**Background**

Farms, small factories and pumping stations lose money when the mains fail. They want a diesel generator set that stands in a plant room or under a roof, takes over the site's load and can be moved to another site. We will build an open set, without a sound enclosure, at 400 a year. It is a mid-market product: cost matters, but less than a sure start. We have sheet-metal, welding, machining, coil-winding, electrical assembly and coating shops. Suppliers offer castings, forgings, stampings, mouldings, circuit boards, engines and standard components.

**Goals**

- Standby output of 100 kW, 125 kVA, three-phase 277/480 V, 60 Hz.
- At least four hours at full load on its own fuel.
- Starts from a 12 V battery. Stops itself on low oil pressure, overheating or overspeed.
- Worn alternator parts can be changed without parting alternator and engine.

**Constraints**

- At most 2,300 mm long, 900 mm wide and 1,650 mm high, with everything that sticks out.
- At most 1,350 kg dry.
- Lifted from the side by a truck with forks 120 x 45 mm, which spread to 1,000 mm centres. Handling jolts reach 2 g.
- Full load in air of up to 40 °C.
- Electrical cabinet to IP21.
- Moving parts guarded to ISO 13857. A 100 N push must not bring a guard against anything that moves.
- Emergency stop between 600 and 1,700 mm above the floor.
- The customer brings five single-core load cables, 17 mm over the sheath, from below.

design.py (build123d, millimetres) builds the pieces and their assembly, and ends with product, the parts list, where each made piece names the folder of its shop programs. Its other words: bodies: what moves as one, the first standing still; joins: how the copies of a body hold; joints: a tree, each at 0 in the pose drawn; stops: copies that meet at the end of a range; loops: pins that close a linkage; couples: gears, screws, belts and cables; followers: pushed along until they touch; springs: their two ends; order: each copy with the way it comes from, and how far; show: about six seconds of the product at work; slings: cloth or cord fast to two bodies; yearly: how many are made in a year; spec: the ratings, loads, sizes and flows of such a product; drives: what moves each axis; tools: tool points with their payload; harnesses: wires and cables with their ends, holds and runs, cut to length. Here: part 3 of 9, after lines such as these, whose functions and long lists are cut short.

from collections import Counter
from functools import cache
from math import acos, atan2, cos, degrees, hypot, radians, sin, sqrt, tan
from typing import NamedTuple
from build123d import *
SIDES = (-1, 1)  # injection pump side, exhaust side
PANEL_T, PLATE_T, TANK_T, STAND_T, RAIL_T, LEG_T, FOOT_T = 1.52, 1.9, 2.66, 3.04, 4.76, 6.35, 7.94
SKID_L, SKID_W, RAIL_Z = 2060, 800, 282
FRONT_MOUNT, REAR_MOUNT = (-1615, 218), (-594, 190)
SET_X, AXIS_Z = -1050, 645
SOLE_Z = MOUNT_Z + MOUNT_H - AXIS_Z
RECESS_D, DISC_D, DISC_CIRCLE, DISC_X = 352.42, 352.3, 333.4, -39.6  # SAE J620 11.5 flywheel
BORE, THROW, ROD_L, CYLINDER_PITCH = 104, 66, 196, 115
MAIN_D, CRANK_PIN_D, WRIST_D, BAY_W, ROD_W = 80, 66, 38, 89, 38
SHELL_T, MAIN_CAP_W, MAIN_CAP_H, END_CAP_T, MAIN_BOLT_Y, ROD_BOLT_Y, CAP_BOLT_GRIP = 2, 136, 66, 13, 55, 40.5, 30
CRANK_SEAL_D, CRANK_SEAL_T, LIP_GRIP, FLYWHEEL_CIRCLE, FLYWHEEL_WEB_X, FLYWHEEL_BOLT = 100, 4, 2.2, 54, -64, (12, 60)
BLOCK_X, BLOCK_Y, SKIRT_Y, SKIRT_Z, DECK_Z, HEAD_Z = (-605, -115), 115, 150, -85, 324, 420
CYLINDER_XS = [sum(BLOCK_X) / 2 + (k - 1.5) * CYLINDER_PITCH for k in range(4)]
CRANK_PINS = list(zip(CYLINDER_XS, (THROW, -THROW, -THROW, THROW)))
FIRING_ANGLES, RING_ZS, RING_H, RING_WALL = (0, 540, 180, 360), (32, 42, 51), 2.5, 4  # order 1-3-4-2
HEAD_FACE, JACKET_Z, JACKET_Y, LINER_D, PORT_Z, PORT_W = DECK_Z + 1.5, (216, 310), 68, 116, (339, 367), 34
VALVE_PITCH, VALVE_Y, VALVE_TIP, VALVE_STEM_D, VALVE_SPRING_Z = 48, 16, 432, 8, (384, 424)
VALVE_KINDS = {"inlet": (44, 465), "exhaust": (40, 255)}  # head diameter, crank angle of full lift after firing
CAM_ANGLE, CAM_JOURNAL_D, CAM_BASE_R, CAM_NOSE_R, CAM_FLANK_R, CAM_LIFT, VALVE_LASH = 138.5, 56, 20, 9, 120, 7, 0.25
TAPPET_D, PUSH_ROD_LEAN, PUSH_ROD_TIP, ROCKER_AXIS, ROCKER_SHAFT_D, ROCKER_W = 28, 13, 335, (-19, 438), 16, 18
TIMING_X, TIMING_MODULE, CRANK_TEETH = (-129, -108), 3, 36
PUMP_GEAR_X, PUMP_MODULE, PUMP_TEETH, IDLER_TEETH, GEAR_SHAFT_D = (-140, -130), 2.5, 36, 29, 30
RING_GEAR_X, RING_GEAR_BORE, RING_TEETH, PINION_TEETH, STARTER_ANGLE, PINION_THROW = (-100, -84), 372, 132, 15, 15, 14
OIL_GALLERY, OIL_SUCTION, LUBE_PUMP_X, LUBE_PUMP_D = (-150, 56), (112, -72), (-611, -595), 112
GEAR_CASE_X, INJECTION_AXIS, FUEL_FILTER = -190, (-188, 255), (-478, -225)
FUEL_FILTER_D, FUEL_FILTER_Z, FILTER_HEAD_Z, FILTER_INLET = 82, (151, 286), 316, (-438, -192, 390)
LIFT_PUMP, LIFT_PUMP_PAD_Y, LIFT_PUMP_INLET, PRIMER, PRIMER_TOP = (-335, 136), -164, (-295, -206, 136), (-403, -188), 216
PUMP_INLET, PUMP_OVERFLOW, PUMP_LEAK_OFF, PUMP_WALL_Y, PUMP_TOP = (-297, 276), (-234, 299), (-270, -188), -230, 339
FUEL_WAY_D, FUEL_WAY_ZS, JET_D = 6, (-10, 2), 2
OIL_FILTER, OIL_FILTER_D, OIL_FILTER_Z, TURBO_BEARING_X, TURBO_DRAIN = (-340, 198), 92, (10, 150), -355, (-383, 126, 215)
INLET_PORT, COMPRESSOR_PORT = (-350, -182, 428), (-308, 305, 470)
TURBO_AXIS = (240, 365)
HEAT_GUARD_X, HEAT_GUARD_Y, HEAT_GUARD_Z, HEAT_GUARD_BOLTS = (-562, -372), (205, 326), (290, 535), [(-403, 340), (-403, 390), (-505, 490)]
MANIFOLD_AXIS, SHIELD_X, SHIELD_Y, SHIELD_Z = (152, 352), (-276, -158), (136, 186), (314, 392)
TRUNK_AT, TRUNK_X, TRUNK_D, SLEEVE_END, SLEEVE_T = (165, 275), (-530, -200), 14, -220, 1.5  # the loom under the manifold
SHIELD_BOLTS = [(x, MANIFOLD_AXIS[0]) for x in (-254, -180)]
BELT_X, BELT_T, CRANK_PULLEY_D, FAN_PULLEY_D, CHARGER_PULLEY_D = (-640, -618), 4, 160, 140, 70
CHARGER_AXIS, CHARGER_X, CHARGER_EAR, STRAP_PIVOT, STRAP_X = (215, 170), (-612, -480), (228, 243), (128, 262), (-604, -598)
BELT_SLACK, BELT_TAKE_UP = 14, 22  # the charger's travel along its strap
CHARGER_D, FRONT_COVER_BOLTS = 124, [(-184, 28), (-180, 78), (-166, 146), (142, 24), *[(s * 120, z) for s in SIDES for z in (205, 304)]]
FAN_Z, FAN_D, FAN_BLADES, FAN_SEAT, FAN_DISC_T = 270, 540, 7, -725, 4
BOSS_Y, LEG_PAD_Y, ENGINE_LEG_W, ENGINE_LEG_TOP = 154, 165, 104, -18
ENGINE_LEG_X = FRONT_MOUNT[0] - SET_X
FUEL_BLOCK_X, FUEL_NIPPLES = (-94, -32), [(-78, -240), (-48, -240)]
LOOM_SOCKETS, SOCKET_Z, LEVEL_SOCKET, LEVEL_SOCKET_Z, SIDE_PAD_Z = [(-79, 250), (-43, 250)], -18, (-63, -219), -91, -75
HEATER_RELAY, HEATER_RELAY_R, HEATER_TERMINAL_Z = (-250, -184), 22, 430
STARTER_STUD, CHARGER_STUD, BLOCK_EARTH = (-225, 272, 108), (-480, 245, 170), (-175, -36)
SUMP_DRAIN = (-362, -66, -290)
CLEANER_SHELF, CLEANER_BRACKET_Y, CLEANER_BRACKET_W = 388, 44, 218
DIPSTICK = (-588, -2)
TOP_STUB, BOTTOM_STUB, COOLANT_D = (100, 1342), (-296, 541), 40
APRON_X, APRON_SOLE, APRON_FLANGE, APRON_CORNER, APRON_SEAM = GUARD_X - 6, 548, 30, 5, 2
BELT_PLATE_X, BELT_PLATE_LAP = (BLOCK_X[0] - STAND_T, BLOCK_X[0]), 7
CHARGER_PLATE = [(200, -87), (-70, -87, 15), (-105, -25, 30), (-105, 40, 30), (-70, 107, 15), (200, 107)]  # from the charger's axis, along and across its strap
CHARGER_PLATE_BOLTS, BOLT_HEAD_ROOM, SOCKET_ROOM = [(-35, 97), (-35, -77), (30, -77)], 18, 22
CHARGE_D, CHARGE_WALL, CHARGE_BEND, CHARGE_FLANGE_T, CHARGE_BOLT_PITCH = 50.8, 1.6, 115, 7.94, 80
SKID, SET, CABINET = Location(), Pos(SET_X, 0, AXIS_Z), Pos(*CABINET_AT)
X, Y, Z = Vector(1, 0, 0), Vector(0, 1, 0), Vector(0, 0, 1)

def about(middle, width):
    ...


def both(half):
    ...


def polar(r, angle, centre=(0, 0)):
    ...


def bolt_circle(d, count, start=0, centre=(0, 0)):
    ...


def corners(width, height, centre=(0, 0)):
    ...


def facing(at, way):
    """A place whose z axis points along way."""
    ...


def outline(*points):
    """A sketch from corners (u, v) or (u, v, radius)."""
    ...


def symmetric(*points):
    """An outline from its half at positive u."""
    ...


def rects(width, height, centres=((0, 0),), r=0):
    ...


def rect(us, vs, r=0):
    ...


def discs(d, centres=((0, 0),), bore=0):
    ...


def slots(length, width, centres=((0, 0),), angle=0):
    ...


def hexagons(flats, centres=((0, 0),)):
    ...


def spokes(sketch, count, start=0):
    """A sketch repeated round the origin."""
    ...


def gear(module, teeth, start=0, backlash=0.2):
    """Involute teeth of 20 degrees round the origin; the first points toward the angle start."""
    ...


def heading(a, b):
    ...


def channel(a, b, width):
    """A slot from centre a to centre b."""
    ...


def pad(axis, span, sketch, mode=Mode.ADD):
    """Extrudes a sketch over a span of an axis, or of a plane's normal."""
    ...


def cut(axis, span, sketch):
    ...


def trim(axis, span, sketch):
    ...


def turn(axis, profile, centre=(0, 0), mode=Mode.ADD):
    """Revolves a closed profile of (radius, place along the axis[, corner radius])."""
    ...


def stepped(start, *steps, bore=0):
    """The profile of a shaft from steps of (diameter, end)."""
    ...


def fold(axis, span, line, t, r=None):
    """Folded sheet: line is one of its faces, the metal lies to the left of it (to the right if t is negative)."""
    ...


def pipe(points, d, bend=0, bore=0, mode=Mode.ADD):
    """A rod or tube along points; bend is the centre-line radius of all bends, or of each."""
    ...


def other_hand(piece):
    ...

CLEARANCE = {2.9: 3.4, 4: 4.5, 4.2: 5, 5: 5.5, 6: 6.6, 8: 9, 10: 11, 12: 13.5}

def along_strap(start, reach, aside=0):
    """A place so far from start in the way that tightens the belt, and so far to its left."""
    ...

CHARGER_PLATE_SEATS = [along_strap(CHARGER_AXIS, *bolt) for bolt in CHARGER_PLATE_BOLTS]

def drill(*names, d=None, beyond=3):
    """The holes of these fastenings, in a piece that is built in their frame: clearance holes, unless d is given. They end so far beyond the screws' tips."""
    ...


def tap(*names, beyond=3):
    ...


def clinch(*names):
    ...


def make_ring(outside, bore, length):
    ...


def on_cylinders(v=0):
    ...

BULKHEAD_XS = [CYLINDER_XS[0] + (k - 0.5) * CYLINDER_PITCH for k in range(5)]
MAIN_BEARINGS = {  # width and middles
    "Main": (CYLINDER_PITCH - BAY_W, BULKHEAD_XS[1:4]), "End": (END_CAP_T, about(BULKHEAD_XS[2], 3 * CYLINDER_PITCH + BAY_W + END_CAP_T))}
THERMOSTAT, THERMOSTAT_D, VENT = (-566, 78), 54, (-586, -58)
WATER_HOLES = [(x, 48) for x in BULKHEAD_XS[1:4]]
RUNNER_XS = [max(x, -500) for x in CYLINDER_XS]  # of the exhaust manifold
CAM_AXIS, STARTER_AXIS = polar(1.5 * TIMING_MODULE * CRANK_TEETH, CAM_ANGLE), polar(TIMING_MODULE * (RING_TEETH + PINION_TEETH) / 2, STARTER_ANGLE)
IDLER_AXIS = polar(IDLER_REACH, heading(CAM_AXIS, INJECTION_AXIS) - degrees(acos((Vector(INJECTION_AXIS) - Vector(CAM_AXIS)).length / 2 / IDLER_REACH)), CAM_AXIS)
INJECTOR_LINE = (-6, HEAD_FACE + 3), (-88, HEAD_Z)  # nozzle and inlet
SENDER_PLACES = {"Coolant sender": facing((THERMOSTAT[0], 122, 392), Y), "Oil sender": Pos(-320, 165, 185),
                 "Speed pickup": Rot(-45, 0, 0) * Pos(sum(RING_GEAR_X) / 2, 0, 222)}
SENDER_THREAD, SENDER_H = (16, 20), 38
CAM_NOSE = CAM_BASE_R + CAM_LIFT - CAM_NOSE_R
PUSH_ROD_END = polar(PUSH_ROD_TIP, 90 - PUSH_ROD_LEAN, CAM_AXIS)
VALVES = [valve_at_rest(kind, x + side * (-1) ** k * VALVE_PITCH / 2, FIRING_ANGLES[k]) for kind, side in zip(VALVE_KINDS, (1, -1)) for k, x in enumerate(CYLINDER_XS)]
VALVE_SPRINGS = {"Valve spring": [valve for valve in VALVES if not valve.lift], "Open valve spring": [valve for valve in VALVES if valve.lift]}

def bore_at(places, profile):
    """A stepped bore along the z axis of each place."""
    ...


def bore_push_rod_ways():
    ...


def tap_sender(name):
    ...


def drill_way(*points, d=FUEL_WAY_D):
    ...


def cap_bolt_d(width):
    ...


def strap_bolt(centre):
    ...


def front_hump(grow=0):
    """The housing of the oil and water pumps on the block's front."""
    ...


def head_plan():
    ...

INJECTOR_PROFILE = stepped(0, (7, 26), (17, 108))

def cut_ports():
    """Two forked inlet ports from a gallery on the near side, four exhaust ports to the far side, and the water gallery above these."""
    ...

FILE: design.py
def make_cylinder_head():
    x, y, z = INLET_PORT
    relay, r, stay = HEATER_RELAY, HEATER_RELAY_R, (-160, -220)
    with BuildPart() as p:
        pad("z", (HEAD_FACE, HEAD_Z), head_plan())
        # Inlet manifold and the fuel filter's bracket
        pad("x", (-410, -205), rect((-212, -110), (366, 418), 14))
        pad("z", (400, z), slots(108, 66, [(x, y)]))
        pad("y", (-219, -200), hexagons(13, [(-390 + 55 * k, 392) for k in range(4)]))
        pad("y", (-180, -110), rect(about(FUEL_FILTER[0], 84), (372, 412), 8))
        # Injectors, their clamps and the head bolts
        for centre in on_cylinders(INJECTOR_LINE[1][0]):
            turn("z", stepped(HEAD_Z, (28, HEAD_Z + 12), (19, HEAD_Z + 38)), centre)
        pad("z", (HEAD_Z, HEAD_Z + 11), hexagons(18, [(b, -92) for b in BULKHEAD_XS[1:4]]))
        # Thermostat housing with its stub and vent, and the lifting eyes
        turn("z", stepped(HEAD_Z - 40, (76, HEAD_Z + 22), (54, HEAD_Z + 44), (COOLANT_D, HEAD_Z + 84)), THERMOSTAT)
        pad(Plane(SENDER_PLACES["Coolant sender"]), (-12, 0), discs(28))
        cut("z", (HEAD_Z, HEAD_Z + 84), discs(COOLANT_D - 8, [THERMOSTAT]))
        turn("z", stepped(HEAD_Z, (18, HEAD_Z + 20), (8, HEAD_Z + 45), bore=5), VENT)
        for eye_x, eye_y in ((-180, -121), (-459, BLOCK_Y)):
            pad("y", (eye_y, eye_y + 6), slots(84, 44, [(eye_x, 426)], 90))
            cut("y", (eye_y, eye_y + 6), discs(26, [(eye_x, 446)]))
        # Inlet air heater with its relay
        turn("y", [(0, -150), (18, -150), (18, -190), (23, -190), (23, -208, 6), (12, -208), (12, -218, 4), (0, -218)], (-140, 410))
        pad("y", (-190, -110), rect((-208, -140), (380, 412), 8))
        pad("z", (386, 394), channel((-170, -180), stay, 18))
        turn("z", stepped(352, (16, 364), (8, 414), (13, 421)), stay)
        turn("z", [(0, 416), (r, 416), (r, 440), (25, 440), (25, 445), (17, 445), (17, 464), (25, 464), (25, 473, 4), (9, 477), (9, 482), (0, 482)], relay)
        pad("z", (445, 464), discs(5, bolt_circle(42, 4, 45, relay)))
        pipe([(*relay, HEATER_TERMINAL_Z), (-175, -176, HEATER_TERMINAL_Z), (-145, -174, 412)], 8, 20)
        cut("z", (380, z), discs(CHARGE_D - 4, [(x, y)]))
        cut_ports()
        bore_push_rod_ways()
        tap_sender("Coolant sender")
        tap("cold pipe", "stay foot")
    return p.part


def make_head_gasket():
    with BuildPart() as p:
        pad("z", (DECK_Z, HEAD_FACE), head_plan())
        cut("z", (DECK_Z, HEAD_FACE), discs(BORE + 1, on_cylinders()))
        cut("z", (DECK_Z, HEAD_FACE), discs(14, WATER_HOLES))
        bore_push_rod_ways()
    return p.part


def make_rocker_cover():
    (front, rear), (near, far), top = (-578, -142), (-62, 104), HEAD_Z + 68
    with BuildPart() as p:
        for wall, mode in ((0, Mode.ADD), (3, Mode.SUBTRACT)):
            with BuildPart(mode=mode) as hood:
                pad("z", (HEAD_Z, top - wall), rect((-522 + wall, -182 - wall), (near + wall, far - wall), 26 - wall))
                fillet(hood.edges().group_by(Axis.Z)[-1], 18 - wall)
            with BuildPart(mode=mode) as ends:  # over the first and the last rocker
                pad("z", (HEAD_Z, HEAD_Z + 41 - wall), rect((front + wall, rear - wall), (near - 2 + wall, 38 - wall), 14 - wall))
                fillet(ends.edges().group_by(Axis.Z)[-1], 6 - wall)
        pad("z", (top, top + 8), hexagons(13, [(x, 20) for x in (-410, -320, -230)]))
        turn("z", stepped(top, (44, top + 10), (58, top + 26)), (-472, 20))
    return p.part


def make_oil_pan():
    xs, sump, shallow, deep, rim = (-590, -120), (-565, -335), -150, -272, SKIRT_Z - 34
    with BuildPart() as p:
        for wall, mode in ((0, Mode.ADD), (3, Mode.SUBTRACT)):
            with BuildPart(mode=mode) as tub:
                pad("z", (deep + wall, SKIRT_Z), rect((sump[0] + wall, sump[1] - wall), both(134 - wall), 52 - wall))
                fillet(tub.edges().group_by(Axis.Z)[0], 36 - wall)
                pad("z", (shallow + wall, SKIRT_Z), rect((sump[0] + 30, xs[1] - 12 - wall), both(130 - wall), 20 - wall))
                pad("z", (rim + wall, SKIRT_Z), rect((xs[0] + 8 + wall, xs[1] - 8 - wall), both(142 - wall), 16 - wall))
                if not wall:
                    pad("z", (SKIRT_Z - 12, SKIRT_Z), rect(xs, both(SKIRT_Y + 8), 20))
        pad("z", (SKIRT_Z - 20, SKIRT_Z - 12), hexagons(12, [(-490 + 68 * k, s * SKIRT_Y) for k in range(6) for s in SIDES]))
        x, y, z = SUMP_DRAIN
        turn("z", stepped(z - 14, (22, z - 9), (28, z + 9), (20, deep + 2)), (x - 14, y))  # banjo of the drain hose
        turn("x", stepped(x - 6, (17, x + 20), (8, x + 55)), (y, z))
        drill_way((x - 14, y, deep + 5), (x - 14, y, z), (x + 55, y, z))
    return p.part


PUMP_ROTOR = (GEAR_SHAFT_D, -228), (50, -286), (16, -326)  # diameters and ends


def banjo(centre):
    """A hollow bolt in the injection pump's near wall."""
    pad("y", (PUMP_WALL_Y - 10, PUMP_WALL_Y + 8), hexagons(17, [centre]))
    drill_way((centre[0], PUMP_WALL_Y - 10, centre[1]), (centre[0], PUMP_WALL_Y + 22, centre[1]))


def make_injection_pump():
    y, z = INJECTION_AXIS
    outlets = corners(30, 30, INJECTION_AXIS)
    rises = [(-398, -228, -420), (-384, -238, -406), (-372, -248, -286), (-360, -228, -212)]  # turn, side, crossing
    spring = Plane((-284, y - 53.5, z + 78), z_dir=(-40, 0, -70))
    with BuildPart() as p:
        turn("x", [(0, GEAR_CASE_X), (56, GEAR_CASE_X), (56, GEAR_CASE_X - 12, 3), (38, GEAR_CASE_X - 12, 6), (38, -300), (31, -300), (31, -332, 3), (0, -332)], INJECTION_AXIS)
        pad("x", (-306, -222), rect((PUMP_WALL_Y, y + 38), (z - 44, z + 62), 12))
        pad("z", (z + 62, PUMP_TOP), rect((-298, -230), about(y, 62), 14))
        pad("z", (PUMP_TOP, PUMP_TOP + 7), hexagons(10, corners(48, 42, (-264, y))))
        pad("x", (GEAR_CASE_X - 22, GEAR_CASE_X), hexagons(13, bolt_circle(94, 3, 60, INJECTION_AXIS)))
        # Advance piston, timing window, speed lever with its spring and stop screw, and stop solenoid
        turn("y", stepped(y + 36, (40, y - 50), (28, y - 58)), (-258, z - 56))
        pad("y", (y - 64, y - 58), hexagons(14, [(-258, z - 56)]))
        pad("y", (PUMP_WALL_Y - 4, PUMP_WALL_Y), slots(66, 26, [(-266, z - 14)]))
        pad("y", (PUMP_WALL_Y - 9, PUMP_WALL_Y), hexagons(10, [(u, z - 14) for u in about(-266, 44)]))
        turn("y", stepped(y, (30, y - 50), (14, y - 62)), (-262, z + 28))
        pad("y", (y - 56, y - 51), slots(84, 18, [(-270, z + 50)], 110))
        pad(spring, (0, 82), discs(3))
        pad(spring, (14, 50), discs(11))
        pad("y", (y - 58, y - 20), discs(9, [(-324, z + 8)]))
        pad("x", (-286, -226), discs(6, [(y - 47, z + 66)]))
        pad("x", (-242, -232), channel((y - 47, z + 66), (y - 28, z + 54), 14))
        turn("z", stepped(z, (26, z + 66), (8, z + 78)), (-320, y))
        pad("x", (-346, -331), hexagons(14, outlets))
        for (v, w), (bend_x, side_y, cross_x), x in zip((outlets[2], outlets[3], outlets[0], outlets[1]), rises, CYLINDER_XS):
            drill_way((-318, y, z), (-318, v, w), (-346, v, w), d=JET_D)
            pipe([(-346, v, w), (bend_x, v, w), (bend_x, side_y, w + 26), (cross_x, side_y, 395), (cross_x, side_y, 450), (cross_x, -150, 482), (x, -88, 482), (x, -88, HEAD_Z + 38)],
                 6, (11, 14, 40, 34, 20, 18), JET_D)
        # Cam and governor room, and the rotor's bores
        turn("x", stepped(GEAR_CASE_X, *[(d + play, end - play) for (d, end), play in zip(PUMP_ROTOR, (0.1, 6, 0.1))]), INJECTION_AXIS, Mode.SUBTRACT)
        cut("x", (-301, -228), rect(about(y, 48), (z + 12, z + 56), 6))
        cut("z", (z + 50, PUMP_TOP), discs(3, [PUMP_LEAK_OFF]))
        banjo(PUMP_INLET)
        banjo(PUMP_OVERFLOW)
    return p.part


def make_injection_rotor():  # drive shaft, cam plate and distributor
    with BuildPart() as p:
        turn("x", stepped(GEAR_CASE_X + 0.2, *[(d, end + play) for (d, end), play in zip(PUMP_ROTOR, (-16, 16, 0))]))
    return p.part


def make_lift_pump():
    (x, z), face = LIFT_PUMP, LIFT_PUMP_PAD_Y
    outlet = [(x - 10, PRIMER[1], z), (*PRIMER, z), (*PRIMER, PRIMER_TOP)]
    with BuildPart() as p:
        pad("y", (face - 6, face), slots(102, 34, [LIFT_PUMP]))
        pad("y", (face - 12, face), hexagons(13, [(u, z) for u in about(x, 82)]))
        turn("y", [(0, face), (25, face), (30, -190), (36, -190), (36, -200), (28, -216, 8), (14, -216), (14, -228, 3), (7, -228), (7, -220), (0, -220)], LIFT_PUMP)
        pad("y", (-205, -190), discs(7, bolt_circle(64, 6, 30, LIFT_PUMP)))
        pad("x", (x, LIFT_PUMP_INLET[0]), hexagons(14, [LIFT_PUMP_INLET[1:]]))
        pad("z", (PRIMER_TOP - 46, PRIMER_TOP), rects(44, 40, [PRIMER], 6))  # hand primer
        pipe(outlet, 14, 16)
        cut("y", (-210, -180), discs(44, [LIFT_PUMP]))  # diaphragm room
        drill_way((x, *LIFT_PUMP_INLET[1:]), LIFT_PUMP_INLET)
        pipe(outlet, FUEL_WAY_D, 16, mode=Mode.SUBTRACT)
    return p.part


FILTER_WAYS = [(FUEL_FILTER[0], FUEL_FILTER[1] + 16), FUEL_FILTER]  # in and out
FILTER_OUTLET = (FUEL_FILTER[0] + 24, FUEL_FILTER[1] - 12, 404)


def make_filter_head():
    x, y = FUEL_FILTER
    with BuildPart() as p:
        turn("z", [(0, FILTER_HEAD_Z), (42, FILTER_HEAD_Z), (42, 328, 6), (24, 345), (24, 400), (0, 400)], FUEL_FILTER)
        pad("y", (y - 30, -180), rect(about(x, 80), (376, 404), 6))
        pad("z", (404, 416), hexagons(17, [(x - 24, y - 12), (x + 24, y + 22)]))
        for s in SIDES:
            pad("y", (y - 44, y - 30), hexagons(17, [(x + s * 24, 390)]))
            pipe([(x + s * 24, y - 37, 390), (x + s * 24, y - 37, 348), (x + s * 20, y - 20, 326)], 8, 12)
        drill_way(FILTER_INLET, (x, *FILTER_INLET[1:]), (*FILTER_WAYS[0], FILTER_INLET[2]), (*FILTER_WAYS[0], FILTER_HEAD_Z))
        drill_way((x, y, FILTER_HEAD_Z), (x, y, 390), (*FILTER_OUTLET[:2], 390), FILTER_OUTLET)
    return p.part


def from_pump_wall(centre, *reaches):
    return [(centre[0], PUMP_WALL_Y - reach, centre[1]) for reach in reaches]


def from_fuel_block(k, x):
    return [(at, FUEL_NIPPLES[k][1], FUEL_WAY_ZS[k]) for at in (FUEL_BLOCK_X[0], x)]


def on_turbo_bearing(*heights):
    return [(TURBO_BEARING_X, TURBO_AXIS[0], TURBO_AXIS[1] + height) for height in heights]


ENGINE_LINES = {  # points, outside, bend, bore
    "Supply line": ([*from_fuel_block(0, -228), (-228, LIFT_PUMP_INLET[1], 30), (-228, LIFT_PUMP_INLET[1], 100), (-265, *LIFT_PUMP_INLET[1:]), LIFT_PUMP_INLET], 8, 24, FUEL_WAY_D),
    "Filter line": ([(*PRIMER, PRIMER_TOP), (*PRIMER, PRIMER_TOP + 14), (-422, FILTER_INLET[1], 252), (-422, *FILTER_INLET[1:]), FILTER_INLET], 8, 14, FUEL_WAY_D),
    "Filter hose": ([FILTER_OUTLET, (*FILTER_OUTLET[:2], 452), (-370, -284, 436), (-312, -286, 350), *from_pump_wall(PUMP_INLET, 44, 10)], 12, (24, 50, 50, 20), 7),
    "Return line": ([*from_fuel_block(1, -212), (-212, -226, 60), (-212, -226, 165), (-222, -262, 205), *from_pump_wall(PUMP_OVERFLOW, 32, 10)], 8, 18, FUEL_WAY_D),
    "Boost hose": ([(-362, -212, 392), (-362, -268, 392), (-296, -272, 384), (-252, -268, 331), (-252, INJECTION_AXIS[0] - 31, 331)], 8, (24, 40, 20), 4),
    "Turbo feed line": ([(*OIL_FILTER, 185), (*OIL_FILTER, 235), (TURBO_BEARING_X, 290, 275), (TURBO_BEARING_X, 290, 424), *on_turbo_bearing(59, 36)], 8, 20, FUEL_WAY_D),
    "Turbo drain line": ([*on_turbo_bearing(-36, -70), (TURBO_DRAIN[0], 170, TURBO_DRAIN[2]), TURBO_DRAIN], 16, 36, 12)}


def make_engine_line(name):
    with BuildPart() as p:
        pipe(*ENGINE_LINES[name])
    return p.part


def make_leak_off_line():
    """From a banjo on each injector to the injection pump's cover."""
    y, z, branch = INJECTOR_LINE[1][0], HEAD_Z + 26, -284
    ways = [[(CYLINDER_XS[0], y, z), (CYLINDER_XS[3], y, z)],
            [(branch, y, z), (branch, -228, z), (branch, -228, 366), (*PUMP_LEAK_OFF, 352), (*PUMP_LEAK_OFF, PUMP_TOP)]]
    with BuildPart() as p:
        pad("z", about(z, 10), discs(26, on_cylinders(y)))
        for way, d in zip(ways, (6, 5)):
            pipe(way, d, 12)
        for way, d in zip(ways, (4, 3)):
            pipe(way, d, 12, mode=Mode.SUBTRACT)
        cut("z", about(z, 10), discs(19, on_cylinders(y)))
    return p.part


def make_filter_collar():
    low, top = FUEL_FILTER_Z[1], FILTER_HEAD_Z
    with BuildPart() as p:
        pad("z", (low, top), discs(88, [FUEL_FILTER]))
        pad("z", (low + 2, top - 2), discs(6, bolt_circle(87, 24, 0, FUEL_FILTER)))
        cut("z", (low, top), discs(FUEL_WAY_D, FILTER_WAYS))
    return p.part


def make_filter_can(d, zs, drain=0):
    r, (low, top) = d / 2, zs
    with BuildPart() as p:
        turn("z", [(0, low), (r, low, 8), (r, top), (r - 1, top), (r - 1, low + 1, 7), (0, low + 1)])
        if drain:
            pad("z", (low - drain, low), hexagons(22))
    return p.part


def make_filter_paper(d, zs):
    r, (low, top) = d / 2 - 9, zs
    with BuildPart() as p:
        turn("z", [(14, low + 1), (r, low + 1), (r, top - 8), (9, top - 8), (9, top), (5, top), (5, top - 12), (14, top - 12)])
    return p.part


def make_dipstick():
    x, z = DIPSTICK
    with BuildPart() as p:
        turn("y", stepped(-196, (24, -222), (12, -242)), DIPSTICK)
        with Locations(facing((x, -256, z), (1, 0, 0.8))):
            Torus(14, 4)
    return p.part


EXHAUST_OUTLET, TURBO_SHAFT_D = (-505, 222, 560), 10


def make_turbocharger():  # with the exhaust manifold and outlet elbow
    y, z = TURBO_AXIS
    port_x, port_y, port_z = COMPRESSOR_PORT
    out_x, out_y, out_z = EXHAUST_OUTLET
    elbow = [(-425, y, z), (out_x, y, z), (out_x, out_y, z + 110), EXHAUST_OUTLET]
    with BuildPart() as p:
        pad("x", (RUNNER_XS[0] - 24, RUNNER_XS[3] + 24), discs(52, [MANIFOLD_AXIS]))
        pad("y", (BLOCK_Y, 152), rects(44, 40, [(x, sum(PORT_Z) / 2) for x in RUNNER_XS], 8))
        pad("y", (152, y - 30), rects(56, 60, [(-402, 356)], 8))
        turn("x", [(0, -432), (68, -432, 24), (68, -374, 24), (30, -374), (30, -336), (76, -336, 22), (76, -282, 22), (38, -282), (38, -240), (0, -240)], TURBO_AXIS)
        pipe([(port_x, port_y - 14, z), (port_x, port_y, z + 55), COMPRESSOR_PORT], 50, 40)
        pad("z", (port_z - 16, port_z), slots(108, 62, [(port_x, port_y)]))
        pipe(elbow, 80, 50)
        pad("z", (out_z - 12, out_z), discs(134, [(out_x, out_y)]))
        pad("y", (y, HEAT_GUARD_Y[1]), discs(18, HEAT_GUARD_BOLTS))
        pad("z", (MANIFOLD_AXIS[1], SHIELD_Z[1] - PANEL_T), discs(16, SHIELD_BOLTS))
        pad("x", (-374, -366), discs(76, [TURBO_AXIS]))  # band clamp
        pad("x", (-341, -336), hexagons(10, bolt_circle(92, 6, 0, TURBO_AXIS)))
        pad("z", about(z, 72), discs(20, [(TURBO_BEARING_X, y)]))
        pad("y", (BLOCK_Y, BLOCK_Y + 8), slots(42, 22, [(x, PORT_Z[1] + 10) for x in RUNNER_XS], 90))
        pad("y", (BLOCK_Y, BLOCK_Y + 15), hexagons(13, [(x, PORT_Z[1] + 20) for x in RUNNER_XS]))
        drill_way(*on_turbo_bearing(36, 0))
        drill_way(*on_turbo_bearing(-2, -36), d=12)
        pipe(elbow, 70, 50, mode=Mode.SUBTRACT)
        cut("z", (out_z - 12, out_z), discs(11, bolt_circle(110, 4, 45, (out_x, out_y))))
        cut("x", (RUNNER_XS[0] - 19, RUNNER_XS[3] + 19), discs(42, [MANIFOLD_AXIS]))
        cut("y", (BLOCK_Y, 152), rects(PORT_W, PORT_Z[1] - PORT_Z[0], [(x, sum(PORT_Z) / 2) for x in RUNNER_XS], 4))
        cut("y", (160, y - 40), rects(40, 40, [(-402, 354)], 6))
        pipe([(port_x, port_y - 14, z), (port_x, port_y, z + 55), COMPRESSOR_PORT], 42, 40, mode=Mode.SUBTRACT)
        # Turbine scroll, bearing bore, compressor scroll and inlet
        turn("x", [(0, -432), (34, -432), (34, -425), (62, -425, 18), (62, -380, 18), (TURBO_SHAFT_D / 2 + 0.05, -380), (TURBO_SHAFT_D / 2 + 0.05, -330),
                   (64, -330, 12), (64, -288, 12), (44, -288, 6), (44, -322), (33, -318), (33, -240), (0, -240)], TURBO_AXIS, Mode.SUBTRACT)
        tap("hot pipe", "heat guard", "manifold shield")
    return p.part


def make_turbo_rotor():
    with BuildPart() as p:
        turn("x", [(0, -420), (8, -420), (10, -386, 14), (32, -383), (32, -380.2), (TURBO_SHAFT_D / 2, -380.2), (TURBO_SHAFT_D / 2, -329.8),
                   (38, -329.8), (38, -328), (9, -325, 14), (7, -292), (0, -292)])
        pad("x", (-416, -382), spokes(rect((6, 31), both(0.6)), 11))
        pad("x", (-329, -298), spokes(rect((6, 32), both(0.5)), 7))
    return p.part


STARTER_X, ARMATURE_X, ARMATURE_D, STARTER_SHAFT_D, PINION_SLEEVE, SOLENOID_AXIS = -280, (-245, -180), 58, 12, (20, 50), (262, 100)


def make_starter():
    (front, rear), face, (sleeve_d, sleeve_l) = ARMATURE_X, BLOCK_X[1], PINION_SLEEVE
    with BuildPart() as p:
        turn("x", [(0, STARTER_X), (16, STARTER_X, 3), (16, STARTER_X + 6), (44, STARTER_X + 6, 4), (44, front - 5), (42, front - 5), (42, rear + 8), (44, rear + 8),
                   (40, face - 14, 4), (58, face - 14), (58, face), (0, face)], STARTER_AXIS)
        pad("x", (STARTER_X + 1, STARTER_X + 6), hexagons(10, bolt_circle(64, 2, 120, STARTER_AXIS)))
        pad("x", (face - 21, face), hexagons(13, bolt_circle(100, 3, 100, STARTER_AXIS)))
        turn("x", [(0, STARTER_STUD[0]), (24, STARTER_STUD[0], 4), (24, -205), (26, -205), (26, -130, 3), (0, -130)], SOLENOID_AXIS)
        pad("x", (-165, -132), channel(STARTER_AXIS, SOLENOID_AXIS, 36))
        pad("x", (STARTER_STUD[0] - 18, STARTER_STUD[0]), discs(8, [STARTER_STUD[1:]]))
        turn("x", stepped(STARTER_X + 3, (STARTER_SHAFT_D + 0.1, STARTER_X + 12), (74, front), (ARMATURE_D + 1, rear), (74, rear + 8),
                          (STARTER_SHAFT_D + 0.1, face - sleeve_l), (sleeve_d + 0.1, face)), STARTER_AXIS, Mode.SUBTRACT)
    return p.part


def make_starter_armature():
    (front, rear), splines = ARMATURE_X, BLOCK_X[1] - PINION_SLEEVE[1]
    with BuildPart() as p:
        turn("x", stepped(STARTER_X + 3.2, (STARTER_SHAFT_D, front - 20), (32, front), (ARMATURE_D, rear), (STARTER_SHAFT_D, splines)))
        pad("x", (splines, RING_GEAR_X[0] - 2), hexagons(10))
    return p.part


def make_starter_pinion():
    with BuildPart() as p:
        pad("x", (BLOCK_X[1], RING_GEAR_X[0] - 2), gear(TIMING_MODULE, PINION_TEETH, STARTER_ANGLE + 180 + 180 / PINION_TEETH, 0.8))
        pad("x", (BLOCK_X[1] - PINION_SLEEVE[1], BLOCK_X[1]), discs(PINION_SLEEVE[0]))
        cut("x", (STARTER_X, 0), hexagons(10.1))
    return p.part


CLAW_X, CLAW_D, CHARGER_SHAFT_D = (-570, -520), 88, 17

def make_charger():
    (y, z), (front, rear), centre = CHARGER_AXIS, CHARGER_X, Pos(*CHARGER_AXIS)
    core, r = about(sum(CLAW_X) / 2, 30), CHARGER_D / 2
    with BuildPart() as p:
        turn("x", [(0, front), (r, front, 14), (r, core[0]), (r - 2, core[0]), (r - 2, core[1]), (r, core[1]), (r, rear, 14), (0, rear)], CHARGER_AXIS)
        for xs in ((front + 16, core[0] - 16), (core[1] + 14, rear - 16)):
            cut("x", xs, centre * spokes(rect((50, 64), both(3)), 18))
        pad("x", (-590, -540), rect((y - 66, y - 50), about(z, 40)))
        pad("x", (STRAP_X[1], STRAP_X[1] + 14), channel(CHARGER_AXIS, CHARGER_EAR, 24))
        strap_bolt(CHARGER_EAR)
        pad("x", (rear, rear + 16), discs(6, [CHARGER_STUD[1:]]))
        pad("x", (rear, rear + 12), rects(30, 54, [(y - 22, z - 4)], 6))  # regulator
        turn("x", stepped(front, (CHARGER_SHAFT_D + 0.1, front + 14), (112, core[0]), (CLAW_D + 1, core[1]), (112, rear - 14), (CHARGER_SHAFT_D + 0.1, rear - 3)), CHARGER_AXIS, Mode.SUBTRACT)
    return p.part


def make_charger_rotor():
    with BuildPart() as p:
        turn("x", stepped(CLAW_X[0], (CLAW_D, CLAW_X[1]), (CHARGER_SHAFT_D, CHARGER_X[1] - 3.2)))
        cut("x", CLAW_X, spokes(rect((32, CLAW_D), both(2.5)), 12))
    return p.part


def make_charger_strap():  # its slot takes up the belt
    slack, tight = (along_strap(CHARGER_EAR, reach) for reach in (-BELT_SLACK, BELT_TAKE_UP))
    with BuildPart() as p:
        pad("x", STRAP_X, channel(STRAP_PIVOT, tight, 22))
        cut("x", STRAP_X, channel(slack, tight, CLEARANCE[8]))
        cut("x", STRAP_X, discs(CLEARANCE[8], [STRAP_PIVOT]))
    return p.part


def pulley(d, shaft_d, shaft_end):
    """The steps of a flanged pulley on its shaft, from the front."""
    return (d + 8, BELT_X[0] - 0.5), (d, BELT_X[1] + 0.5), (d + 8, BELT_X[1] + 2.5), (shaft_d, shaft_end)


def make_charger_pulley():
    with BuildPart() as p:
        turn("x", stepped(BELT_X[0] - 3, *pulley(CHARGER_PULLEY_D, CHARGER_SHAFT_D, CLAW_X[0])))
    return p.part


def make_fan_hub():
    with BuildPart() as p:
        turn("x", stepped(FAN_SEAT - 6, (39.9, FAN_SEAT), (80, FAN_SEAT + 24), (56, BELT_X[0] - 3), *pulley(FAN_PULLEY_D, 30, BLOCK_X[0] + 13)), (0, FAN_Z))
        tap("fan")
    return p.part


def make_water_impeller():
    front = BLOCK_X[0]
    with BuildPart() as p:
        turn("x", stepped(front - 4, (38, front + 10), (84, front + 13), bore=30))
        pad("x", (front - 3, front + 10), spokes(rect((17, 40), (4, 7)), 7))
    return p.part


def belt_loop(lift):
    """The outline round the three pulleys, lift above their rims."""
    wheels = [(Vector(0, 0), CRANK_PULLEY_D / 2 + lift), (Vector(*CHARGER_AXIS), CHARGER_PULLEY_D / 2 + lift), (Vector(0, FAN_Z), FAN_PULLEY_D / 2 + lift)]
    normals = []
    for (a, ra), (b, rb) in zip(wheels, [*wheels[1:], wheels[0]]):
        run, lean = (b - a).normalized(), (ra - rb) / (b - a).length
        normals.append(run * lean + run.cross(Z) * sqrt(1 - lean ** 2))
    tips = [(c + (m + n) * (r / (1 + m.dot(n))), r) for (c, r), m, n in zip(wheels, [normals[-1], *normals], normals)]
    return outline(*[(tip.X, tip.Y, r) for tip, r in tips])


def make_fan_belt():
    with BuildPart() as p:
        pad("x", BELT_X, belt_loop(BELT_T))
        cut("x", BELT_X, belt_loop(0))
    return p.part


FLYWHEEL_BOLTS = bolt_circle(FLYWHEEL_CIRCLE, 6, 30)


def make_crankshaft():
    web_t = (BAY_W - ROD_W - 1) / 2
    with BuildPart() as p:
        turn("x", stepped(BELT_X[0] - 3, *pulley(CRANK_PULLEY_D, MAIN_D, -100)))
        for x, z in CRANK_PINS:
            up = z / THROW
            cut("x", about(x, ROD_W + 0.6), discs(MAIN_D + 2))
            for s in SIDES:
                span = about(x + s * (ROD_W + 0.6 + web_t) / 2, web_t)
                pad("x", span, symmetric((46, up * 108, 40), (48, up * 10), (82, up * -38, 10), (36, up * -88, 50)))
            pad("x", about(x, ROD_W + 2), discs(CRANK_PIN_D, [(0, z)]))
        # Oil ways from the journals to the pins
        cut("y", both(MAIN_D), discs(7, [*CRANK_PINS, *[(x, 0) for x in BULKHEAD_XS[1:4:2]]]))
        for k, (x, z) in enumerate(CRANK_PINS):
            drill_way((BULKHEAD_XS[1 + k // 2 * 2], 8 * (-1) ** k, 0), (x, 0, z), d=5)
        cut("x", (FLYWHEEL_WEB_X - FLYWHEEL_BOLT[1] - 3, RING_GEAR_X[0]), discs(FLYWHEEL_BOLT[0], FLYWHEEL_BOLTS))
    return p.part


def make_bearing_cap(width):  # with its two bolts
    half, d, bolts = MAIN_CAP_W / 2, cap_bolt_d(width), [(0, y) for y in both(MAIN_BOLT_Y)]
    seat = 14 - MAIN_CAP_H
    with BuildPart() as p:
        pad("x", both(width / 2), symmetric((half, 0), (half, seat), (40, seat, 6), (24, -MAIN_CAP_H, 20)))
        cut("x", both(width), discs(MAIN_D + 2 * SHELL_T))
        for centre in bolts:
            turn("z", stepped(seat - d, (1.5 * d, seat), (d, CAP_BOLT_GRIP)), centre)
    return p.part


def make_shells(d, width, feeds=()):
    with BuildPart() as p:
        pad("x", both(width / 2), discs(d + 2 * SHELL_T, bore=d + 0.1))
        if feeds:
            cut("x", both(2.5), discs(d + SHELL_T))
            bore_at([facing((0, 0, 0), (0, *way)) for way in feeds], stepped(d / 4, (7, d)))
    return p.part


def bearing_places(kind):
    return [SET * Pos(x, 0, 0) for x in MAIN_BEARINGS[kind][1]]


def make_flywheel():
    with BuildPart() as p:
        turn("x", [*stepped(RING_GEAR_X[0], (RING_GEAR_BORE, RING_GEAR_X[1]))[:-1], (188, RING_GEAR_X[1]), (188, -30), (RECESS_D / 2, -30), (RECESS_D / 2, DISC_X), (150, DISC_X),
                   (140, FLYWHEEL_WEB_X), (0, FLYWHEEL_WEB_X)])
        cut("x", (RING_GEAR_X[0], FLYWHEEL_WEB_X), discs(FLYWHEEL_BOLT[0] + 0.5, FLYWHEEL_BOLTS))
        tap("discs")
    return p.part


def make_gear(xs, teeth, bore):
    with BuildPart() as p:
        pad("x", xs, teeth)
        cut("x", xs, discs(bore))
    return p.part


def make_ring_gear():
    return make_gear(RING_GEAR_X, gear(TIMING_MODULE, RING_TEETH, STARTER_ANGLE), RING_GEAR_BORE)


def make_crank_gear():
    return make_gear(TIMING_X, gear(TIMING_MODULE, CRANK_TEETH, CAM_ANGLE), MAIN_D)


def make_cam_gear():
    with BuildPart() as p:
        add(make_gear(TIMING_X, gear(TIMING_MODULE, 2 * CRANK_TEETH, CAM_ANGLE + 90 / CRANK_TEETH), GEAR_SHAFT_D))
        cut("x", TIMING_X, discs(48, bolt_circle(130, 6)))
    return p.part


def make_cam_pinion():
    return make_gear(PUMP_GEAR_X, gear(PUMP_MODULE, PUMP_TEETH, heading(CAM_AXIS, IDLER_AXIS)), GEAR_SHAFT_D)


def make_shaft_gear(teeth, start, shaft_end):
    with BuildPart() as p:
        pad("x", PUMP_GEAR_X, gear(PUMP_MODULE, teeth, start))
        pad("x", (shaft_end, PUMP_GEAR_X[0]), discs(GEAR_SHAFT_D))
    return p.part


IDLER_TOOTH = heading(IDLER_AXIS, CAM_AXIS) + 180 / IDLER_TEETH


def make_idler_gear():
    return make_shaft_gear(IDLER_TEETH, IDLER_TOOTH, GEAR_CASE_X + 21)


def make_injection_gear():
    rolled = (heading(IDLER_AXIS, INJECTION_AXIS) - IDLER_TOOTH) * IDLER_TEETH
    return make_shaft_gear(PUMP_TEETH, heading(INJECTION_AXIS, IDLER_AXIS) + (180 + rolled) / PUMP_TEETH, GEAR_CASE_X + 0.2)


def cam_lobe():
    """Base circle, two flank arcs and the nose, which points along u."""
    flank_reach = CAM_FLANK_R - CAM_BASE_R
    opening = degrees(acos(((CAM_FLANK_R - CAM_NOSE_R) ** 2 - flank_reach ** 2 - CAM_NOSE ** 2) / (2 * CAM_NOSE * flank_reach)))
    centre = polar(-flank_reach, opening)
    closing = heading(centre, (CAM_NOSE, 0))
    upper = [polar(CAM_FLANK_R, angle, centre) for angle in (opening, (opening + closing) / 2, closing)]
    lower = [(u, -v) for u, v in upper]
    arcs = [upper, (upper[2], (CAM_BASE_R + CAM_LIFT, 0), lower[2]), lower, (lower[0], (-CAM_BASE_R, 0), upper[0])]
    return Sketch([Face(Wire([Edge.make_three_point_arc(*arc) for arc in arcs]))])


def make_camshaft():
    front, rear = BLOCK_X[0] + 26.2, PUMP_GEAR_X[0]
    with BuildPart() as p:
        pad("x", (front, TIMING_X[1]), discs(GEAR_SHAFT_D))
        for xs in ((front, front + 7), *[about(x, 24) for x in BULKHEAD_XS[1:4]], (rear - 8, rear)):
            pad("x", xs, discs(CAM_JOURNAL_D))
        for valve in VALVES:
            pad("x", about(valve.x, 16), Rot(0, 0, 90 - PUSH_ROD_LEAN + valve.cam) * cam_lobe())
    return p.part


def make_push_rod():  # with its tappet
    foot = CAM_BASE_R + VALVE_LASH
    with BuildPart() as p:
        turn("z", [(0, foot), (TAPPET_D / 2, foot), (TAPPET_D / 2, 68), (10, 68), (10, 34), (4, 34), (4, PUSH_ROD_TIP, 3), (0, PUSH_ROD_TIP)])
    return p.part


def make_rocker():
    (rod_y, rod_z), (y, z) = PUSH_ROD_END, ROCKER_AXIS
    with BuildPart() as p:
        pad("x", both(6), outline((rod_y - 6, rod_z + 0.35), (y, rod_z + 0.35), (VALVE_Y, VALVE_TIP + 6), (VALVE_Y, VALVE_TIP + 13), (y, z + 12), (rod_y - 6, rod_z + 10, 3)))
        pad("x", both(6), discs(14, [(VALVE_Y, VALVE_TIP + 7)]))
        pad("x", both(ROCKER_W / 2), discs(ROCKER_SHAFT_D + 10, [ROCKER_AXIS]))
        cut("x", both(ROCKER_W), discs(ROCKER_SHAFT_D + 0.1, [ROCKER_AXIS]))
    return p.part


def make_rocker_shaft():  # on its pedestals
    y, z = ROCKER_AXIS
    with BuildPart() as p:
        pad("x", (CYLINDER_XS[0] - 36, CYLINDER_XS[3] + 36), discs(ROCKER_SHAFT_D, [ROCKER_AXIS]))
        for x in CYLINDER_XS:
            pad("x", about(x, VALVE_PITCH - ROCKER_W - 0.2), outline((y - 14, HEAD_Z), (y + 14, HEAD_Z), (y + 14, z + 14, 8), (y - 14, z + 14, 8)))
            for collar in about(x, VALVE_PITCH + ROCKER_W + 2.2):
                pad("x", about(collar, 2), discs(ROCKER_SHAFT_D + 6, [ROCKER_AXIS]))
    return p.part


def make_valve(kind):  # with its spring retainer
    r, stem, retainer = VALVE_KINDS[kind][0] / 2, VALVE_STEM_D / 2, VALVE_SPRING_Z[1]
    with BuildPart() as p:
        turn("z", [(0, HEAD_FACE + 0.5), (r, HEAD_FACE + 0.5), (r, HEAD_FACE + 2.5), (r - 3, HEAD_FACE + 5.5), (stem + 3, HEAD_FACE + 10), (stem, HEAD_FACE + 18),
                   (stem, retainer), (15, retainer), (15, retainer + 3), (stem, retainer + 3), (stem, VALVE_TIP), (0, VALVE_TIP)])
    return p.part


def make_valve_spring(name):
    return make_ring(29, 22, VALVE_SPRING_Z[1] - VALVE_SPRING_Z[0] - VALVE_SPRINGS[name][0].lift)


def make_injector():
    with BuildPart() as p:
        turn("z", INJECTOR_PROFILE)
        Hole(JET_D / 2)
    return p.part


def make_thermostat():  # shut, with its bleed hole
    with BuildPart() as p:
        turn("z", stepped(-26, (16, -3), (34, 0), (THERMOSTAT_D, 1.5), (5, 12)))
        cut("z", (0, 1.5), discs(3, [(22, 0)]))
    return p.part


def make_lube_pump():  # gerotor on the crank's nose
    return make_gear(LUBE_PUMP_X, discs(LUBE_PUMP_D), MAIN_D + 0.1)


def make_oil_strainer():  # with its suction pipe
    x, low = -450, -258
    with BuildPart() as p:
        turn("z", [(0, low), (45, low), (45, low + 14), (10, low + 24), (8, low + 24), (43, low + 12), (43, low + 1), (0, low + 1)], (x, 0))
        cut("z", (low, low + 1), rects(3, 56, [(x + 6 * k, 0) for k in range(-4, 5)]))
        pipe([(x, 0, low + 23), (x, 0, -200), (-525, OIL_SUCTION[0], -150), (-525, *OIL_SUCTION), (CYLINDER_XS[0] - BAY_W / 2, *OIL_SUCTION)], 20, 26, 16)
    return p.part


def make_sender(d):
    with BuildPart() as p:
        pad("z", (0, 8), hexagons(22))
        turn("z", stepped(-SENDER_THREAD[1], (SENDER_THREAD[0], 8), (d, SENDER_H - 12), (14, SENDER_H)))
    return p.part


@cache
def make_engine_loom():
    """From the sockets along the far side to the coolant sender, with branches to pickup, starter, oil sender, charger, stop solenoid and the fuel level's socket.
    The thick branches take the battery's current from the starter to the inlet heater's relay, with the wire that works it."""
    (y, z), under = TRUNK_AT, (LEVEL_SOCKET_Z + SIDE_PAD_Z) / 2
    (level_x, level_y), (relay_x, relay_y) = LEVEL_SOCKET, HEATER_RELAY

    def plug(name):
        return [(SENDER_PLACES[name] * Pos(0, 0, SENDER_H + lead)).position for lead in (26, 0)]

    with BuildPart() as p:
        pipe([(-45, 250, 8), (-45, 250, 200), (-150, 250, z), (TRUNK_X[1], y, z), (TRUNK_X[0], y, z)], TRUNK_D, 30)
        for branch in ([(-45, 250, 70), (-70, 272, 116), (-130, 272, 116)],
                       [(-108, 250, 245), (-108, 125, 376), (-108, -130, 376), (-150, -150, 352), (-225, -155, 352), (relay_x, -243, 352),
                        (relay_x, -243, HEATER_TERMINAL_Z), (relay_x, relay_y - HEATER_RELAY_R, HEATER_TERMINAL_Z)]):
            pipe(branch, 9, 14)
        for branch in ([(-45, 250, 160), *plug("Speed pickup")], [(-280, y, z), *plug("Oil sender")],
                       [(-400, y, z), (-450, 200, 205), (-480, 200, 205)], [(-520, y, z), (THERMOSTAT[0], 185, z + 20), *plug("Coolant sender")],
                       [(-210, -154, 352), (-300, -160, 352), (-320, INJECTION_AXIS[0], 352), (-320, INJECTION_AXIS[0], INJECTION_AXIS[1] + 78)],
                       [(-45, 250, 30), (-16, 250, 30), (-16, 240, -70), *[(-24, *polar(236, -a)) for a in (40, 65, 90, 115, 140)], (-24, level_y, under), (level_x + 10, level_y, under)]):
            pipe(branch, 6, 10)
    return p.part


def make_loom_sleeve():
    """Turns the heat of manifold and turbine from the loom, from its end to well under the manifold's shield. It is wrapped on, and snipped for the branches."""
    with BuildPart() as p:
        pad("x", (TRUNK_X[0], SLEEVE_END), discs(TRUNK_D + 2 * SLEEVE_T, [TRUNK_AT]))
        add(make_engine_loom(), mode=Mode.SUBTRACT)
    return p.part


def big_end_half(side):
    """The half of a rod's big end above (1) or below (-1) its split."""
    pad("x", both(ROD_W / 2), discs(CRANK_PIN_D + 22))
    pad("x", both(14), rects(2 * ROD_BOLT_Y + 13, 40, r=2))
    cut("x", both(ROD_W), rect(both(CRANK_PIN_D), (0, -side * CRANK_PIN_D)))
    cut("x", both(ROD_W), discs(CRANK_PIN_D + 2 * SHELL_T))


def make_connecting_rod():
    with BuildPart() as p:
        pad("x", both(11), symmetric((20, 30), (14, ROD_L - 15)))
        for s in SIDES:
            cut("x", (s * 4, s * 11), symmetric((12, 56, 8), (8, ROD_L - 36, 6)))
        big_end_half(1)
        pad("x", both(15), discs(WRIST_D + 16, [(0, ROD_L)]))
        cut("x", both(ROD_W), discs(WRIST_D + 0.1, [(0, ROD_L)]))
        cut("z", (0, CAP_BOLT_GRIP), discs(8, [(0, y) for y in both(ROD_BOLT_Y)]))
    return p.part


def make_rod_cap():  # with its two bolts
    with BuildPart() as p:
        big_end_half(-1)
        for y in both(ROD_BOLT_Y):
            turn("z", stepped(-27, (11, -19), (8, 18)), (0, y))
    return p.part


def make_piston():
    r, crown = BORE / 2 - 0.05, DECK_Z - THROW - ROD_L - 1
    with BuildPart() as p:
        turn("z", [(0, -32), (r, -32), (r, crown), (28, crown), (28, crown - 18, 8), (0, crown - 10)])
        for z in RING_ZS:
            cut("z", (z, z + RING_H), discs(BORE, bore=BORE - 2 * RING_WALL))
        cut("z", (-32, 32), rects(31, 76, r=12))
        cut("x", both(r), discs(WRIST_D))
    return p.part


def make_piston_pin():
    with BuildPart() as p:
        pad("x", both(BORE / 2 - 9), discs(WRIST_D, bore=WRIST_D / 2))
    return p.part


def make_piston_ring():
    return make_ring(BORE - 0.06, BORE - 2 * RING_WALL, RING_H)


def make_cooling_fan():
    stations = [(78, 84, 42), (170, 128, 30), (FAN_D / 2 + 1, 144, 22)]  # radius, chord, pitch angle
    with BuildPart() as blade:
        for r, chord, angle in stations:
            with BuildSketch(Plane.XY.offset(r)):
                Rectangle(4, chord, rotation=angle)
        loft()
        trim("x", both(FAN_D), discs(FAN_D))
    with BuildPart() as p:
        turn("x", [(20, -FAN_DISC_T), (74, -FAN_DISC_T), (74, -32), (92, -32), (92, 32), (74, 32), (74, 0), (20, 0)])
        with Locations(*[Rot(360 * k / FAN_BLADES, 0, 0) for k in range(FAN_BLADES)]):
            add(blade.part)
        cut("x", (-FAN_DISC_T, 0), discs(CLEARANCE[8], bolt_circle(60, 4, 45)))
    return p.part


# ---------------------------------------------------------------- Engine legs, air cleaner and oil pump

@cache
def make_near_engine_leg():
    front, rear = about(ENGINE_LEG_X, ENGINE_LEG_W)
    low = SOLE_Z + FOOT_T
    with BuildPart() as p:
        fold("z", (low, ENGINE_LEG_TOP), [(rear, -LEG_PAD_Y - 42), (rear, -LEG_PAD_Y), (front, -LEG_PAD_Y), (front, -LEG_PAD_Y - 62)], LEG_T)
        cut("x", (front, front + LEG_T), outline((-LEG_PAD_Y - 62, -110), (-LEG_PAD_Y - 62, ENGINE_LEG_TOP), (-LEG_PAD_Y - 42, ENGINE_LEG_TOP)))
        cut("y", (-LEG_PAD_Y - LEG_T, -LEG_PAD_Y), slots(42, 16, [(front + 42, z) for z in (-132, -202)], 90))
        drill("engine legs")
    return p.part


def make_far_engine_leg():
    return other_hand(make_near_engine_leg())


def make_engine_sole():
    with BuildPart() as p:
        pad("z", (0, FOOT_T), symmetric((ENGINE_LEG_W / 2 + 6, FRONT_MOUNT[1] - LEG_PAD_Y + 8, 6), (ENGINE_LEG_W / 2 + 6, -14, 6), (20, -26, 6)))
        Hole(CLEARANCE[12] / 2)
    return p.part


def make_heat_guard():  # keeps hands off the turbine and its elbow
    (front, rear), (inner, outer), low = HEAT_GUARD_X, HEAT_GUARD_Y, HEAT_GUARD_Z[0]
    with BuildPart() as p:
        fold("z", HEAT_GUARD_Z, [(front, inner), (front, outer), (rear, outer)], PANEL_T)
        fillet([edge for edge in p.edges() if edge.length < 1.01 * PANEL_T and (edge.center().X > rear - 0.01 or edge.center().Y < inner + 0.01)], 10)
        vents = [(front + 25 + 16 * i, low + 45 + 76 * k) for i in range(10) for k in range(3)]
        cut("y", (outer, outer + PANEL_T), slots(60, 8, [(x, z) for x, z in vents if all(abs(x - u) > 16 or abs(z - v) > 42 for u, v in HEAT_GUARD_BOLTS)], 90))
        drill("heat guard")
    return p.part


def make_manifold_shield():  # keeps the manifold's heat from the intake hose
    (inner, outer), (low, top) = SHIELD_Y, SHIELD_Z
    with BuildPart() as p:
        fold("x", SHIELD_X, [(inner, low), (outer, low), (outer, top), (inner, top)], PANEL_T)
        fillet(p.edges().filter_by(Axis.Z).group_by(Axis.Y)[0], 6)
        drill("manifold shield")
    return p.part


def belt_back():
    """The outline of the belt guard's back, which laps its rims and apron."""
    far, near = ([(line[0][0], APRON_SOLE), *line[:-1]] for line in map(belt_guard_line, (1, -1)))
    return offset(outline(*[(y, z - AXIS_Z) for y, z in (*far, *near[:1:-1], near[0])]), BELT_PLATE_LAP, mode=Mode.PRIVATE)


def make_belt_plate(way):
    """The upper (1) or lower (-1) back of the belt guard. It moves with the engine, 6 mm behind the guard's rim, and is open along the charger's whole travel."""
    xs, split, r = BELT_PLATE_X, CHARGER_AXIS[1] + way, CHARGER_D / 2 + 1
    top = (Vector(CHARGER_EAR) - Vector(CHARGER_AXIS)).length + SOCKET_ROOM / 2
    mouth = [(2 * CHARGER_D, -r, 0), (2 * CHARGER_D, top, 0), (-BELT_SLACK - r, top, r), (-BELT_SLACK - r, -r, r)]
    with BuildPart() as p:
        pad("x", xs, belt_back())
        trim("x", xs, rect(both(SKID_W / 2), (split, split + way * AXIS_Z)))
        cut("x", xs, front_hump(3))
        cut("x", xs, outline(*[(*along_strap(CHARGER_AXIS, u, v), radius) for u, v, radius in mouth]))
        fillet(p.edges().filter_by(Axis.X).sort_by(Axis.Y)[-1], 3)
        cut("x", xs, discs(BOLT_HEAD_ROOM, [(y, z) for y, z in (*FRONT_COVER_BOLTS, STRAP_PIVOT) if y > 0]))
        drill("belt plates")
        clinch("over charger" if way > 0 else "under charger")
    return p.part


def make_charger_plate():
    """Closes the guard's back round the charger. With its three bolts slackened it slides along with the charger, over the belt's whole take-up."""
    xs = (BELT_PLATE_X[0] - PANEL_T, BELT_PLATE_X[0])
    with BuildPart() as p:
        pad("x", xs, belt_back())
        trim("x", xs, outline(*[(*along_strap(CHARGER_AXIS, u, v), *radius) for u, v, *radius in CHARGER_PLATE]))
        cut("x", xs, discs(CHARGER_D, [CHARGER_AXIS]))  # round the charger's nose
        cut("x", xs, discs(SOCKET_ROOM, [CHARGER_EAR]))
        for centres, width in ((CHARGER_PLATE_SEATS, CLEARANCE[6]), (FRONT_COVER_BOLTS, BOLT_HEAD_ROOM)):
            for centre in centres:
                cut("x", xs, channel(centre, along_strap(centre, -BELT_TAKE_UP), width))
    return p.part


def make_cleaner_bracket():
    (near, far), top = about(CLEANER_BRACKET_Y, CLEANER_BRACKET_W), CLEANER_SHELF
    with BuildPart() as p:
        fold("x", (-100, 36), [(far, 232), (far, top), (near, top), (near, 232)], RAIL_T)
        trim("y", (near, far), outline((-100, top), (-100, top - 16), (-70, top - 40, 20), (-70, 232, 8), (-22, 232, 8), (2, top - 48, 30), (36, top - 16), (36, top)))
        drill("cleaner bracket", "cleaner band")
    return p.part


CLEANER_Y, CLEANER_OUTLET_D, STACK_TOP = (-250, -92, 206), 76, 722  # end of the lid, seam, outlet end
